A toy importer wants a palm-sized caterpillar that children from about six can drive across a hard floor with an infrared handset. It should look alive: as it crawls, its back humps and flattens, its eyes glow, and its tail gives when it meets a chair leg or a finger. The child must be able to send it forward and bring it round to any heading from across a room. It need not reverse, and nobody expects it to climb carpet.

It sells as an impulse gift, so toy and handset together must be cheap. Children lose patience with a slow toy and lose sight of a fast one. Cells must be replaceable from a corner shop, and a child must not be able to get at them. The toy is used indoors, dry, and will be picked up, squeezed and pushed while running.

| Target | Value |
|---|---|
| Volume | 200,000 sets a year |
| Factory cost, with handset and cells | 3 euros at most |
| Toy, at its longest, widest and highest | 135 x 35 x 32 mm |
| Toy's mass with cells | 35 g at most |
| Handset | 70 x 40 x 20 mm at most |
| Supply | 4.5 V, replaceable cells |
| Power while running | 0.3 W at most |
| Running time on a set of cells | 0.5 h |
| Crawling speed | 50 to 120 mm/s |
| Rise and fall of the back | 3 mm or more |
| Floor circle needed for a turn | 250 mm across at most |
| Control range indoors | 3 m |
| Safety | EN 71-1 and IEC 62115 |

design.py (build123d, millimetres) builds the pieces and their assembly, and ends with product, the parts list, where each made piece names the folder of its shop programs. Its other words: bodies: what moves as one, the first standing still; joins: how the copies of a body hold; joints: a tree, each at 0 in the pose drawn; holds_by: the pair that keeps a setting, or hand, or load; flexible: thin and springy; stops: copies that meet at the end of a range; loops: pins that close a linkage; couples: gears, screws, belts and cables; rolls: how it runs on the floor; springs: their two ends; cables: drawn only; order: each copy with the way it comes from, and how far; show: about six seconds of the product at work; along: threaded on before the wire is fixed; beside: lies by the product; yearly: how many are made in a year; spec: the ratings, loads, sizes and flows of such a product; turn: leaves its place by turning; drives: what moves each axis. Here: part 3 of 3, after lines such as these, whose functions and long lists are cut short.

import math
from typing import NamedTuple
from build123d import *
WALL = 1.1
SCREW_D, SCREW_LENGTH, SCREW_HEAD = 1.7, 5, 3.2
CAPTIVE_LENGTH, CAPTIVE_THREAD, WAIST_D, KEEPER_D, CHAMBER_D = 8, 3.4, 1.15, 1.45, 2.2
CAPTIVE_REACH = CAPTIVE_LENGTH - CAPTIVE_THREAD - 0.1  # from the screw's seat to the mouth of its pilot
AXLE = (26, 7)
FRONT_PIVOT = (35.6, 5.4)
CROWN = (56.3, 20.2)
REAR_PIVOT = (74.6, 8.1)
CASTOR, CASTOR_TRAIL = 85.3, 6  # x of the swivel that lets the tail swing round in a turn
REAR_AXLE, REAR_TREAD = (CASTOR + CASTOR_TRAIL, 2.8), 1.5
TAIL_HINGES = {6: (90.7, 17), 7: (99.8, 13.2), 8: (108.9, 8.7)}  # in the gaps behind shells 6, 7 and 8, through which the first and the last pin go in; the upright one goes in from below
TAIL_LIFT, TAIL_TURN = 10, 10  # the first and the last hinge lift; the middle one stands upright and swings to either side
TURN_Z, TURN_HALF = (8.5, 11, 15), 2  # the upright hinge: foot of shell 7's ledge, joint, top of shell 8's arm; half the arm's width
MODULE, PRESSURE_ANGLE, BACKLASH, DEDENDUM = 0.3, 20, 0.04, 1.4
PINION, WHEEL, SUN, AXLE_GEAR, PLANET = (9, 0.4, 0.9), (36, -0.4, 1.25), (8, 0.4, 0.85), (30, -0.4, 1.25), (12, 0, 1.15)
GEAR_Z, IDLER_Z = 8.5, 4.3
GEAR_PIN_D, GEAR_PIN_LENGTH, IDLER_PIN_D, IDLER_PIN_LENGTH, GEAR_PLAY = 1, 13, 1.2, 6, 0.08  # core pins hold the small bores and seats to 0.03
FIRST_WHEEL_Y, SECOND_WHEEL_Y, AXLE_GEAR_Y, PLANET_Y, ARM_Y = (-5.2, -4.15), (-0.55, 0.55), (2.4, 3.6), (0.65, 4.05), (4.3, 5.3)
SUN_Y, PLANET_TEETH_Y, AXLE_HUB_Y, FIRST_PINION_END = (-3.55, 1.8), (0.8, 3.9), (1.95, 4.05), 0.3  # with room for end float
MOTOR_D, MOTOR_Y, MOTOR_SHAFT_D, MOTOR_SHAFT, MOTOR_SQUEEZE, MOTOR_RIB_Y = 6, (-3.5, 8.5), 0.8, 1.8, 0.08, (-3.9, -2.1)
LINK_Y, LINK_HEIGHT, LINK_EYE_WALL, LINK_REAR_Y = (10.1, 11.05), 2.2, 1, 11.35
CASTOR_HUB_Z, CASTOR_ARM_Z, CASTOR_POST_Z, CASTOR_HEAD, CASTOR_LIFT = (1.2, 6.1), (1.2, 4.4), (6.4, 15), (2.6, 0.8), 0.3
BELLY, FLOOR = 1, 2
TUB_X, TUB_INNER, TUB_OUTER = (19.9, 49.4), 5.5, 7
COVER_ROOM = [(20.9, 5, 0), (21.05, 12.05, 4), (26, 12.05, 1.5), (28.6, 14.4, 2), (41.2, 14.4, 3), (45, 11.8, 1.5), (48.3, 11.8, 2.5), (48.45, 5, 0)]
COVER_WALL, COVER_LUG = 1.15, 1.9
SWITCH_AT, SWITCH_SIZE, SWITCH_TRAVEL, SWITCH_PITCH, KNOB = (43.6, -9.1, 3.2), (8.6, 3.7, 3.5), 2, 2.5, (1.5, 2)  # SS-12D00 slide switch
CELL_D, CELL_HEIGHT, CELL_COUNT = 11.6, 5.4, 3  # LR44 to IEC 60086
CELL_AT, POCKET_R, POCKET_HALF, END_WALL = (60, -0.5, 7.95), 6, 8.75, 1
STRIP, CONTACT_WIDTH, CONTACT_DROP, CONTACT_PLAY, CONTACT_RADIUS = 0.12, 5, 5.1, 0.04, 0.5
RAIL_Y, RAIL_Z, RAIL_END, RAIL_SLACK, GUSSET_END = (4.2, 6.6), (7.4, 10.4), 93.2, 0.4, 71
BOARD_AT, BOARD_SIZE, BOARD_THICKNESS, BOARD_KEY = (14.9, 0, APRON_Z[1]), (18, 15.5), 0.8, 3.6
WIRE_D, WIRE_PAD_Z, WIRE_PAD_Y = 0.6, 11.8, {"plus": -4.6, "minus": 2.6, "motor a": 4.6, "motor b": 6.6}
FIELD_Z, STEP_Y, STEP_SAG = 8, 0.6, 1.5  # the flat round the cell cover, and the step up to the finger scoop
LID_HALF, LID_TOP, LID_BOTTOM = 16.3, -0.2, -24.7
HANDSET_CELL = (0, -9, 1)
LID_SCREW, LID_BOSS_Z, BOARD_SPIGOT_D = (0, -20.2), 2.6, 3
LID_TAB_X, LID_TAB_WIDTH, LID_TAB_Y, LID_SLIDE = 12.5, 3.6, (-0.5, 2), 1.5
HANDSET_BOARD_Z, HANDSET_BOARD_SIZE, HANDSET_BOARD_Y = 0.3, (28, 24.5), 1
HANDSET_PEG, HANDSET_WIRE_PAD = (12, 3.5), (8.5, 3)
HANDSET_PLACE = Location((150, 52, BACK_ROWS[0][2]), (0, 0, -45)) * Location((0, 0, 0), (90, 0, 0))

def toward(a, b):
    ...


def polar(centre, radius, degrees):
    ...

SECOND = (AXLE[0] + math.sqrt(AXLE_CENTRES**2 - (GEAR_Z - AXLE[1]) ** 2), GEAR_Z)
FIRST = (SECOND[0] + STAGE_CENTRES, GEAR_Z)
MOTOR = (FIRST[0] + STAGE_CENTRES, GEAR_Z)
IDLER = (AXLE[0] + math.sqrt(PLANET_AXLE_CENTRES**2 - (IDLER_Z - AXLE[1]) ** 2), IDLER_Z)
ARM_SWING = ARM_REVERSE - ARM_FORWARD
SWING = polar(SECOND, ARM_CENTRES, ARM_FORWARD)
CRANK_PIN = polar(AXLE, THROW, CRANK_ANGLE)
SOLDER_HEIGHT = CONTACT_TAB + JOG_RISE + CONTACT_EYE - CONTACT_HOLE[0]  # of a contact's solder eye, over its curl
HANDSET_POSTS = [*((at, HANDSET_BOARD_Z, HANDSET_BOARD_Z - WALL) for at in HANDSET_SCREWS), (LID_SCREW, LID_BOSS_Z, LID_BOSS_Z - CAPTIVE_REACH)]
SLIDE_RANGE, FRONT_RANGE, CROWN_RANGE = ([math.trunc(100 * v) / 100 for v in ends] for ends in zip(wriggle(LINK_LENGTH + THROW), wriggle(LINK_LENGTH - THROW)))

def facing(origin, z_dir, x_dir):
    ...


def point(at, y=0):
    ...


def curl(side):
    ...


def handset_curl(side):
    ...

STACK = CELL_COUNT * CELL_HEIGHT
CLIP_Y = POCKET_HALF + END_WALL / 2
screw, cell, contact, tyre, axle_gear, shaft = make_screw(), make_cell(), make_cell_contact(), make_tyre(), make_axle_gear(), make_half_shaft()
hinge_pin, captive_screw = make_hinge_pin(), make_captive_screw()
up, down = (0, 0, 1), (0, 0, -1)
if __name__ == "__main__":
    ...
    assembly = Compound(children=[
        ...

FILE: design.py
        *[HANDSET_PLACE * facing((k * CELL_HEIGHT - STACK / 2, HANDSET_CELL[1] - 0.12, HANDSET_CELL[2]), (1, 0, 0), up) * cell for k in range(CELL_COUNT)],  # Cell
        *[HANDSET_PLACE * facing(handset_curl(side), down, (0, -side, 0)) * contact for side in (-1, 1)],  # Cell contact
        *[HANDSET_PLACE * facing((x, y, seat), down, (1, 0, 0)) * screw for (x, y), _, seat in HANDSET_POSTS[:-1]],  # Screw
        HANDSET_PLACE * facing((*LID_SCREW, LID_BOSS_Z - CAPTIVE_REACH), down, (1, 0, 0)) * captive_screw,  # Captive screw-2
    ])


# ================================================================ product
GREEN, HANDSET_GREEN, DARK, NATURAL = "#8fd694 paint", "#45bb2d plastic", "#26382a plastic", "white plastic"
Y_AXIS, MINUS_Y = [0, 1, 0], [0, -1, 0]
HANDSET_BACKWARD = list(Plane(HANDSET_PLACE).z_dir)
HANDSET_FORWARD = [-v for v in HANDSET_BACKWARD]


def made(folder, material, finish):
    return {"folder": folder, "material": material, "finish": finish}


def bought(name, finish, material, grams):
    return {"bought": name, "finish": finish, "material": material, "grams": grams}


def hinge(name, on, moves, at, y=0, axis=MINUS_Y, **more):
    return {"name": name, "type": "hinge", "on": on, "moves": moves, "at": point(at, y), "axis": axis, **more}


def mesh(follows, drive, follower, driver, between):
    return {"follows": follows, "drive": drive, "ratio": -driver[0] / follower[0], "between": between}


def put(*copies, way=(0, 0, 1), travel=25):
    return {"put": list(copies), "from": list(way), "travel": travel}


def rolled_in(group, centre, gear, partner):
    """A shaft comes down beside the gear that is in already, and rolls on it into its seats."""
    line = toward(centre, partner)
    return {"put": [group], "turn": {"at": point(polar(centre, MODULE * gear[0] / 2, line)), "axis": Y_AXIS, "angle": 14},
            "path": [point(polar((0, 0), -0.8, line)), [0, 0, 20]]}


def clipped_on(copy, curl, axis, side, way):
    """A contact slides over its wall with the tab leaning out, until the tab's jog drops into the notch."""
    return {**put(copy, way=way, travel=14), "turn": {"at": list(curl), "axis": list(axis), "angle": -5 * side}}


def lead(finish, *points):
    return {"d": WIRE_D, "finish": f"{finish} plastic", "through": [["chassis", list(at), list(way)] for at, way in points]}


def over_cover(y, pad):
    """The run of a lead forward along the gear cover's roof and down to its pad on the board."""
    roof = max(z for _, z, _ in COVER_ROOM) + COVER_WALL + WIRE_D / 2 + 0.15
    return [((FIRST[0], y, roof), (-1, 0, 0)), ((AXLE[0] + 3, y, roof), (-1, 0, 0)), ((TUB_X[0] + 1.5, WIRE_PAD_Y[pad], 13.3), (-1, 0, -0.45)),
            ((BOARD_AT[0] + BOARD_THICKNESS, WIRE_PAD_Y[pad], WIRE_PAD_Z), (-1, 0, 0))]


def handset_lead(finish, side):
    place = Plane(HANDSET_PLACE)
    tab = (side * (CLIP_Y - 0.1), HANDSET_CELL[1], HANDSET_CELL[2] + CONTACT_DROP - SOLDER_HEIGHT)
    run = [(tab, (side, 0, 0)), ((side * 12.2, -6.5, tab[2]), (0, 1, 0)), ((side * 10, 0, -2.8), (-side * 0.5, 1, 0.3)),
           ((side * HANDSET_WIRE_PAD[0], HANDSET_WIRE_PAD[1], HANDSET_BOARD_Z), (0, 0, 1))]
    return lead(finish, *[(place.from_local_coords(at), place.from_local_coords(way) - place.origin) for at, way in run])


SOLDER_Y, SOLDER_Z = CLIP_Y + 0.2, CELL_AT[2] - CONTACT_DROP + SOLDER_HEIGHT
SWITCH_PIN_Z = SWITCH_AT[2] + SWITCH_SIZE[2] + 2.5
MOTOR_NAME = "coreless DC motor 6 x 12 mm, 4.5 V 50 mA, 7200 rpm, 0.07 mN m, knurled shaft, suppressed by 100 nF across its leads"
SWITCH_NAME = "slide switch SS-12D00, 0.3 A 50 V"

product = {
    "name": "Infrared remote control caterpillar toy",
    "yearly": 200000,
    "pieces": {
        "Head": made("head", "ABS", GREEN),
        **{f"Shell {n}": made(f"shell_{n}", "ABS", GREEN) for n in range(2, 9)},
        "Tail cap": made("tail_cap", "ABS", GREEN),
        "Mouth": made("mouth", "ABS", "black plastic"),
        "Receiver window": made("receiver_window", "PC", "black plastic"),  # dyed to pass infrared only
        "Eye": made("eye", "PC", "clear"),
        "Chassis": made("chassis", "ABS", DARK),
        "Gear cover": made("gear_cover", "ABS", DARK),
        "Cell door": made("cell_door", "ABS", DARK),
        "Carrier": made("carrier", "ABS", DARK),
        "Motor pinion": made("motor_pinion", "acetal (POM)", NATURAL),
        "First gear": made("first_gear", "PA6", NATURAL),
        "Second gear": made("second_gear", "PA6", NATURAL),
        "Swing arm": made("swing_arm", "acetal (POM)", NATURAL),
        "Swing gear": made("planet_gear", "acetal (POM)", NATURAL),
        "Idler": made("planet_gear", "acetal (POM)", NATURAL),
        "Axle gear": made("axle_gear", "acetal (POM)", NATURAL),
        "Half shaft": made("half_shaft", "cold-heading steel C10C", "nickel"),
        "Castor pin": made("castor_pin", "cold-heading steel C10C", "nickel"),
        "Arm pin": made("arm_pin", "cold-heading steel C10C", "nickel"),
        "Idler pin": made("idler_pin", "cold-heading steel C10C", "nickel"),
        "Crank pin": made("crank_pin", "cold-heading steel C10C", "nickel"),
        "Hinge pin": made("hinge_pin", "cold-heading steel C10C", "nickel"),
        "Tail pin": made("tail_pin", "cold-heading steel C10C", "nickel"),
        "Drag spring": made("drag_spring", "stainless steel 304", "stainless steel"),
        "Drive wheel": made("drive_wheel", "ABS", DARK),
        "Crank wheel": made("crank_wheel", "ABS", DARK),
        "Tyre": made("tyre", "rubber NR", "black rubber"),
        "Link": made("link", "acetal (POM)", "black plastic"),
        "Castor fork": made("castor_fork", "PA6", "black plastic"),
        "Rear wheel": made("rear_wheel", "acetal (POM)", "black plastic"),
        "Cell contact": {**made("cell_contact", "stainless spring steel 301", "nickel"), "flexible": True},
        "Body board": made("body_board", "FR4", "green plastic"),
        "Handset back": made("handset_back", "ABS", HANDSET_GREEN),
        "Handset front": made("handset_front", "ABS", HANDSET_GREEN),
        "Handset cell cover": made("handset_lid", "ABS", HANDSET_GREEN),
        "Keypad": made("keypad", "silicone", "white rubber"),
        "Handset board": made("handset_board", "FR4", "green plastic"),
        "Motor": bought(MOTOR_NAME, "nickel", "steel", 1.45),
        "Motor rotor": bought(MOTOR_NAME, "steel", "steel", 0.05),
        "Power switch": bought(SWITCH_NAME, "nickel", "steel", 0.25),
        "Switch knob": bought(SWITCH_NAME, "black plastic", "PA6", 0.03),
        "Cell": bought("LR44 alkaline button cell 1.5 V 120 mAh", "nickel", "steel", 1.95),
        "Infrared receiver": bought("infrared receiver TSOP38238, 38 kHz, 2.5 to 5.5 V", "black plastic", "epoxy", 0.3),
        "Eye LED": bought("blue LED 3 mm, 20 mA, leads formed", "clear", "epoxy", 0.12),
        "Infrared LED": bought("LED 3 mm, infrared 940 nm, 0.05 W", "clear", "epoxy", 0.12),
        "Gear pin": bought(f"ground steel gear shaft {GEAR_PIN_D} x {GEAR_PIN_LENGTH} mm", "steel", "steel", 0.08),
        "Screw": {"bought": f"TAPPING {SCREW_D}x{SCREW_LENGTH}"},
        "Captive screw": {**bought(f"captive pan head tapping screw {SCREW_D} x {CAPTIVE_LENGTH} with a waisted shank", "zinc steel", "steel", 0.17),
                          "threads": [{"male": True, "d": SCREW_D, "pitch": -0.6, "from": [0, 0, CAPTIVE_THREAD - CAPTIVE_LENGTH], "to": [0, 0, -CAPTIVE_LENGTH]}]},
    },
    "bodies": {
        "chassis": ["Chassis-1"],
        "left wheel": ["Drive wheel-1", "Tyre-1", "Half shaft-1", "Axle gear-1"],
        "right wheel": ["Crank wheel-1", "Tyre-2", "Half shaft-2", "Axle gear-2", "Crank pin-1"],
        "rotor": ["Motor rotor-1", "Motor pinion-1"],
        "first gear": ["First gear-1"],
        "second gear": ["Second gear-1"],
        "swing arm": ["Swing arm-1", "Arm pin-1", "Drag spring-1"],
        "swing gear": ["Swing gear-1"],
        "idler": ["Idler-1"],
        "link": ["Link-1"],
        "front arch": ["Shell 2-1", "Shell 3-1"],
        "rear arch": ["Shell 4-1", "Shell 5-1"],
        "carrier": ["Carrier-1", "Shell 6-1"],
        "castor": ["Castor fork-1", "Castor pin-1", "Hinge pin-3"],
        "rear wheel": ["Rear wheel-1"],
        "shell 7": ["Shell 7-1", "Hinge pin-1"],
        "shell 8": ["Shell 8-1", "Tail pin-1"],
        "tail cap": ["Tail cap-1", "Hinge pin-2"],
        "knob": ["Switch knob-1"],
    },
    "joins": [
        ["Motor pinion-1", "Motor rotor-1", "press"],
        *[[f"Axle gear-{k}", f"Half shaft-{k}", "press"] for k in (1, 2)],
        ["Drive wheel-1", "Half shaft-1", "press"], ["Crank wheel-1", "Half shaft-2", "press"],
        ["Tyre-1", "Drive wheel-1", "press"], ["Tyre-2", "Crank wheel-1", "press"],  # stretched on, over a ridge
        ["Castor pin-1", "Castor fork-1", "press"], ["Crank pin-1", "Crank wheel-1", "press"],
        *[[f"Hinge pin-{k}", forks, "press"] for k, forks in enumerate(("Shell 7-1", "Tail cap-1", "Castor fork-1"), 1)],
        ["Tail pin-1", "Shell 8-1", "press"],
        ["Swing arm-1", "Arm pin-1", "press"], ["Idler pin-1", "Chassis-1", "press"],
        ["Shell 3-1", "Shell 2-1", "glue"], ["Shell 5-1", "Shell 4-1", "glue"], ["Shell 6-1", "Carrier-1", "glue"],
        ["Mouth-1", "Chassis-1", "glue"], ["Receiver window-1", "Head-1", "glue"],
        *[[f"Eye-{k}", "Head-1", "glue"] for k in (1, 2)],
        ["Infrared receiver-1", "Body board-1", "solder"],
        *[[f"Eye LED-{k}", "Body board-1", "solder"] for k in (1, 2)],
        *[[f"Infrared LED-{k}", "Handset board-1", "solder"] for k in (1, 2)],
        *[[f"Cell contact-{k}", "Chassis-1" if k < 3 else "Handset back-1", "snap"] for k in (1, 2, 3, 4)],
        # These rest only until the screws are in: then board and cover are clamped, and keypad and cells shut in
        ["Handset board-1", "Handset front-1", "rests"], ["Keypad-1", "Handset front-1", "rests"], ["Handset cell cover-1", "Handset back-1", "rests"],
        *[[f"Cell-{k}", "Handset back-1", "rests"] for k in (4, 5, 6)],
    ],
    "joints": [
        hinge("left wheel", "chassis", "left wheel", AXLE, -TUB_INNER),
        hinge("right wheel", "chassis", "right wheel", AXLE, TUB_INNER),
        hinge("rotor", "chassis", "rotor", MOTOR),
        hinge("first gear", "chassis", "first gear", FIRST),
        hinge("second gear", "chassis", "second gear", SECOND),
        hinge("swing arm", "chassis", "swing arm", SECOND, range=[0, round(ARM_SWING, 1)], holds_by="load"),  # the tooth forces hold it at either stop
        hinge("swing gear", "swing arm", "swing gear", SWING, sum(PLANET_Y) / 2),
        hinge("idler", "chassis", "idler", IDLER, sum(PLANET_Y) / 2),
        hinge("crank pin", "right wheel", "link", CRANK_PIN, sum(LINK_Y) / 2),
        {"name": "belly slide", "type": "slide", "on": "chassis", "moves": "carrier", "at": [REAR_PIVOT[0] + 7, sum(RAIL_Y) / 2, sum(RAIL_Z) / 2], "axis": [-1, 0, 0], "range": SLIDE_RANGE},
        hinge("front pivot", "chassis", "front arch", FRONT_PIVOT, range=FRONT_RANGE),
        hinge("crown hinge", "front arch", "rear arch", CROWN, axis=Y_AXIS, range=CROWN_RANGE),
        hinge("castor", "carrier", "castor", (CASTOR, sum(CASTOR_POST_Z) / 2), axis=[0, 0, 1]),
        hinge("rear wheel", "castor", "rear wheel", REAR_AXLE),
        hinge("tail hinge 1", "carrier", "shell 7", TAIL_HINGES[6], range=[0, TAIL_LIFT]),
        hinge("tail hinge 2", "shell 7", "shell 8", (TAIL_HINGES[7][0], sum(TURN_Z[:2]) / 2), axis=[0, 0, 1], range=[-TAIL_TURN, TAIL_TURN]),
        hinge("tail hinge 3", "shell 8", "tail cap", TAIL_HINGES[8], range=[0, TAIL_LIFT]),
        {"name": "power switch", "type": "slide", "on": "chassis", "moves": "knob", "at": list(SWITCH_AT), "axis": [1, 0, 0], "range": [0, SWITCH_TRAVEL],
         "holds_by": ["Switch knob-1", "Power switch-1"]},
    ],
    "loops": [
        {"between": ["link", "carrier"], "at": point(REAR_PIVOT, sum(LINK_Y) / 2), "axis": Y_AXIS},
        {"between": ["rear arch", "carrier"], "at": point(REAR_PIVOT), "axis": Y_AXIS},  # the rear pivot, which swings 14 degrees
    ],
    "stops": [
        {"joint": "swing arm", "at": 0, "between": ["Swing arm-1", "Chassis-1"]},
        {"joint": "swing arm", "at": round(ARM_SWING, 1), "between": ["Swing arm-1", "Gear cover-1"]},
        *[{"joint": f"tail hinge {k}", "at": end, "between": pair}
          for k, pair in enumerate((["Shell 7-1", "Shell 6-1"], ["Shell 8-1", "Shell 7-1"], ["Tail cap-1", "Shell 8-1"]), 1)
          for end in ((-TAIL_TURN, TAIL_TURN) if k == 2 else (0, TAIL_LIFT))],
    ],
    "springs": [{"copy": "Drag spring-1", "from": ["second gear", point(SECOND, SUN_Y[1])], "to": ["swing arm", point(SECOND, ARM_Y[0])]}],
    # The last three hold going forward. In reverse the swing gear leaves the idler and drives the right axle gear itself, so that the right
    # wheel still rolls forward and the toy turns on the spot; while the arm changes over, the swing gear rolls on the second gear
    "couples": [
        mesh("second gear", "left wheel", SUN, AXLE_GEAR, ["Second gear-1", "Axle gear-1"]),
        mesh("first gear", "second gear", PINION, WHEEL, ["First gear-1", "Second gear-1"]),
        mesh("rotor", "first gear", PINION, WHEEL, ["Motor pinion-1", "First gear-1"]),
        mesh("swing gear", "second gear", PLANET, SUN, ["Swing gear-1", "Second gear-1"]),
        mesh("idler", "swing gear", PLANET, PLANET, ["Idler-1", "Swing gear-1"]),
        mesh("right wheel", "idler", AXLE_GEAR, PLANET, ["Axle gear-2", "Idler-1"]),
    ],
    # 0.07 mN m and 7200 rpm through 60:1 at an efficiency of 0.6; the peak is what the cells give at stall. The one motor shares this between
    # both wheels and the crank
    "drives": [{"joint": "left wheel", "by": ["Motor-1", "Motor rotor-1"], "rated": 0.0025, "peak": 0.006, "speed": 720}],
    "rolls": {"along": [-1, 0, 0], "driven_by": "left wheel",
              "wheels": [["left wheel", "Tyre-1"], ["right wheel", "Tyre-2"], ["rear wheel", "Rear wheel-1"]]},
    "beside": ["Handset back-1", "Handset front-1", "Handset cell cover-1", "Keypad-1", "Handset board-1", "Infrared LED-1", "Infrared LED-2",
               "Cell-4", "Cell-5", "Cell-6", "Cell contact-3", "Cell contact-4", "Screw-5", "Screw-6", "Screw-7", "Captive screw-2"],
    # Toy, one rail: three LR44 give 4.5 V and 55 mA running; their own 15 ohms hold a stall to 90 mA at 3.2 V, and a short to 0.3 A. Plus runs
    # through the slide switch, which cuts everything, to the board's J1 and a reverse-polarity MOSFET; minus runs straight to J2. The DRV8837
    # bridge (1.8 A) feeds the motor from J3 and J4, with the motor's 100 nF beside it on the board. The receiver (0.5 mA, behind an RC filter) and
    # the two eye LEDs (2.5 mA each) are soldered to the board, on the PIC10's pins. All leads are 32 AWG and stay on the chassis.
    # Handset, one rail: three LR44 give 4.5 V to its board by two leads; a transistor pulses the two emitters at 25 mA while a key is down.
    "cables": [
        lead("red", ((CELL_AT[0], CELL_AT[1] - SOLDER_Y, SOLDER_Z), (0, 0, 1)), ((CELL_AT[0] - 3, -8.6, 15.5), (-1, 0, 0)),
             ((SWITCH_AT[0] + 6, -9.3, 13.8), (-1, 0, -0.2)), ((SWITCH_AT[0] + SWITCH_PITCH, SWITCH_AT[1], SWITCH_PIN_Z), (0, 0, -1))),
        lead("red", ((SWITCH_AT[0], SWITCH_AT[1], SWITCH_PIN_Z), (0, 0, 1)), ((SWITCH_AT[0] - 0.5, -8, 14.2), (-0.3, 0.5, 1)), *over_cover(-3.8, "plus")),
        lead("black", ((CELL_AT[0], CELL_AT[1] + SOLDER_Y, SOLDER_Z), (0, 0, 1)), ((CELL_AT[0] - 3, 7.8, 15.5), (-1, -0.3, 0)),
             ((MOTOR[0] + 3, 4.2, 16), (-1, -0.4, 0)), *over_cover(2.9, "minus")),
        lead("blue", ((MOTOR[0] + 1.2, MOTOR_Y[1] + 0.4, GEAR_Z + 1.4), (0, 0, 1)), ((MOTOR[0] + 0.6, 8, 14.6), (-0.4, -0.6, 0.7)), *over_cover(3.8, "motor a")),
        lead("white", ((MOTOR[0] - 1.2, MOTOR_Y[1] + 0.4, GEAR_Z + 1.4), (0, 0, 1)), ((MOTOR[0] - 1.8, 8.2, 14.4), (-0.4, -0.5, 0.8)), *over_cover(4.7, "motor b")),
        handset_lead("red", -1),
        handset_lead("black", 1),
    ],
    "order": [
        put("Chassis-1"),
        put("Idler pin-1", way=Y_AXIS, travel=8),
        {"put": ["Idler-1"], "path": [[0, -3.3, 0], [0, 0, 15]]},

        # Gear and wheel are pressed on each half shaft at the bench, where an anvil backs up its end
        *[{"group": f"{name} wheel", "steps": [put(wheel), put(f"Tyre-{k}", way=out, travel=6)]}
          for k, name, wheel, out in ((1, "left", "Drive wheel-1", MINUS_Y), (2, "right", "Crank wheel-1", Y_AXIS))],
        *[{"group": f"{name} axle", "steps": [put(f"Half shaft-{k}"), put(f"Axle gear-{k}", way=inward, travel=5), put(f"@{name} wheel", way=out, travel=8)]}
          for k, name, inward, out in ((1, "left", Y_AXIS, MINUS_Y), (2, "right", MINUS_Y, Y_AXIS))],
        {"group": "swing arm", "steps": [put("Swing arm-1"), put("Swing gear-1", way=MINUS_Y, travel=6)]},
        {"group": "arm shaft", "steps": [put("Arm pin-1"), put("Second gear-1", way=Y_AXIS, travel=12), put("Drag spring-1", way=Y_AXIS, travel=7),
                                         put("@swing arm", way=Y_AXIS, travel=8)]},
        {"group": "first shaft", "steps": [put("First gear-1"), put("Gear pin-1", way=MINUS_Y, travel=14)]},
        {"group": "motor", "steps": [put("Motor-1", "Motor rotor-1"), put("Motor pinion-1", way=MINUS_Y, travel=4)]},
        # One shaft after the other drops into its seats and rolls into mesh; gears, seats, rails and castor pin get 30 mg of silicone grease in all
        rolled_in("@right axle", AXLE, AXLE_GEAR, IDLER),
        put("@left axle"),
        put("@motor"),
        rolled_in("@first shaft", FIRST, WHEEL, MOTOR),
        put("@arm shaft"),  # the gears beside it are free, and turn as its teeth come in
        put("Power switch-1", "Switch knob-1"),
        put("Gear cover-1"),
        put("Screw-1", "Screw-2"),
        *[clipped_on(f"Cell contact-{k}", curl(side), (1, 0, 0), side, (0, 0, -1)) for k, side in ((1, -1), (2, 1))],
        {"group": "board", "steps": [put("Body board-1"), put("Infrared receiver-1", way=(-1, 0, 0), travel=5), put("Eye LED-1", "Eye LED-2", way=(1, 0, 0), travel=5)]},
        put("@board"),
        put("Mouth-1", way=(-1, 0, 0), travel=5),
        {"group": "castor", "steps": [put("Castor fork-1"), put("Rear wheel-1", way=(1, 0, 0), travel=8), put("Hinge pin-3", way=Y_AXIS, travel=6)]},
        {"group": "carrier", "steps": [put("Carrier-1"), put("@castor", way=(0, 0, -1), travel=10), put("Castor pin-1", travel=18)]},
        put("@carrier", way=(1, 0, 0), travel=25),
        put("Link-1", way=Y_AXIS, travel=6),
        put("Crank pin-1", way=Y_AXIS, travel=6),
        {"group": "head", "steps": [put("Head-1"), put("Receiver window-1", way=(1, 0, 0), travel=30), put("Eye-1", way=MINUS_Y, travel=5), put("Eye-2", way=Y_AXIS, travel=5)]},
        put("@head", travel=30),
        put("Screw-3", "Screw-4", way=(0, 0, -1)),
        {"group": "tail", "steps": [put("Shell 6-1"), *[step for copy, pin, way in (("Shell 7-1", "Hinge pin-1", Y_AXIS), ("Shell 8-1", "Tail pin-1", (0, 0, -1)),
                                                                                    ("Tail cap-1", "Hinge pin-2", Y_AXIS))
                                                        for step in (put(copy, way=(1, 0, 0), travel=8), put(pin, way=way, travel=15))]]},
        put("@tail"),
        {"group": "front arch", "steps": [put("Shell 2-1"), put("Shell 3-1")]},
        {"group": "arch", "steps": [put("Shell 4-1"), put("Shell 5-1"), {"put": ["@front arch"], "path": [[0, 0, 4.5], [-12, 0, 0]]}]},
        put("@arch"),  # the four pivot pegs ride up the ramps in the flanks of shells 2 and 5, and snap into their holes
        *[put(f"Cell-{k}", way=(0, 0, -1), travel=15) for k in (1, 3, 2)],
        {**put("Cell door-1", way=(-0.9, 0, -0.45), travel=10), "turn": {"at": [CELL_AT[0] + POCKET_R + WALL + 0.2, 0, FLOOR], "axis": MINUS_Y, "angle": 22}},
        put("Captive screw-1", way=(0, 0, -1)),
        # The handset is built in its back, open side up: both eyes and both pads then lie open to the iron, and no lead runs to the front
        put("Handset back-1", way=HANDSET_BACKWARD),
        *[clipped_on(f"Cell contact-{k}", Plane(HANDSET_PLACE).from_local_coords(handset_curl(side)), Plane(HANDSET_PLACE).y_dir, side, HANDSET_BACKWARD)
          for k, side in ((3, -1), (4, 1))],
        {"group": "handset board", "steps": [put("Handset board-1"), put("Infrared LED-1", "Infrared LED-2", way=HANDSET_FORWARD, travel=5)]},
        put("@handset board", way=HANDSET_FORWARD),
        put("Keypad-1", way=HANDSET_FORWARD),
        put("Handset front-1", way=HANDSET_FORWARD),
        put("Screw-5", "Screw-6", "Screw-7", way=HANDSET_FORWARD),
        *[put(f"Cell-{k}", way=HANDSET_BACKWARD, travel=15) for k in (4, 6, 5)],
        {"put": ["Handset cell cover-1"], "path": [[0, 0, -LID_SLIDE], [10 * v for v in HANDSET_BACKWARD]],
         "turn": {"at": list(Plane(HANDSET_PLACE).from_local_coords((0, LID_TOP + 1, FIELD_Z - WALL))), "axis": list(Plane(HANDSET_PLACE).x_dir), "angle": -6.5}},
        put("Captive screw-2", way=HANDSET_FORWARD),
    ],
    "show": [{"move": {"power switch": SWITCH_TRAVEL}, "seconds": 0.5}, {"light": True, "seconds": 0.5}, {"move": {"left wheel": 1800}, "seconds": 5, "steady": True}],
    "spec": {"grams": 30, "volts": 4.5, "watts": 0.3, "run_hours": 0.5, "use": "toy"},
}
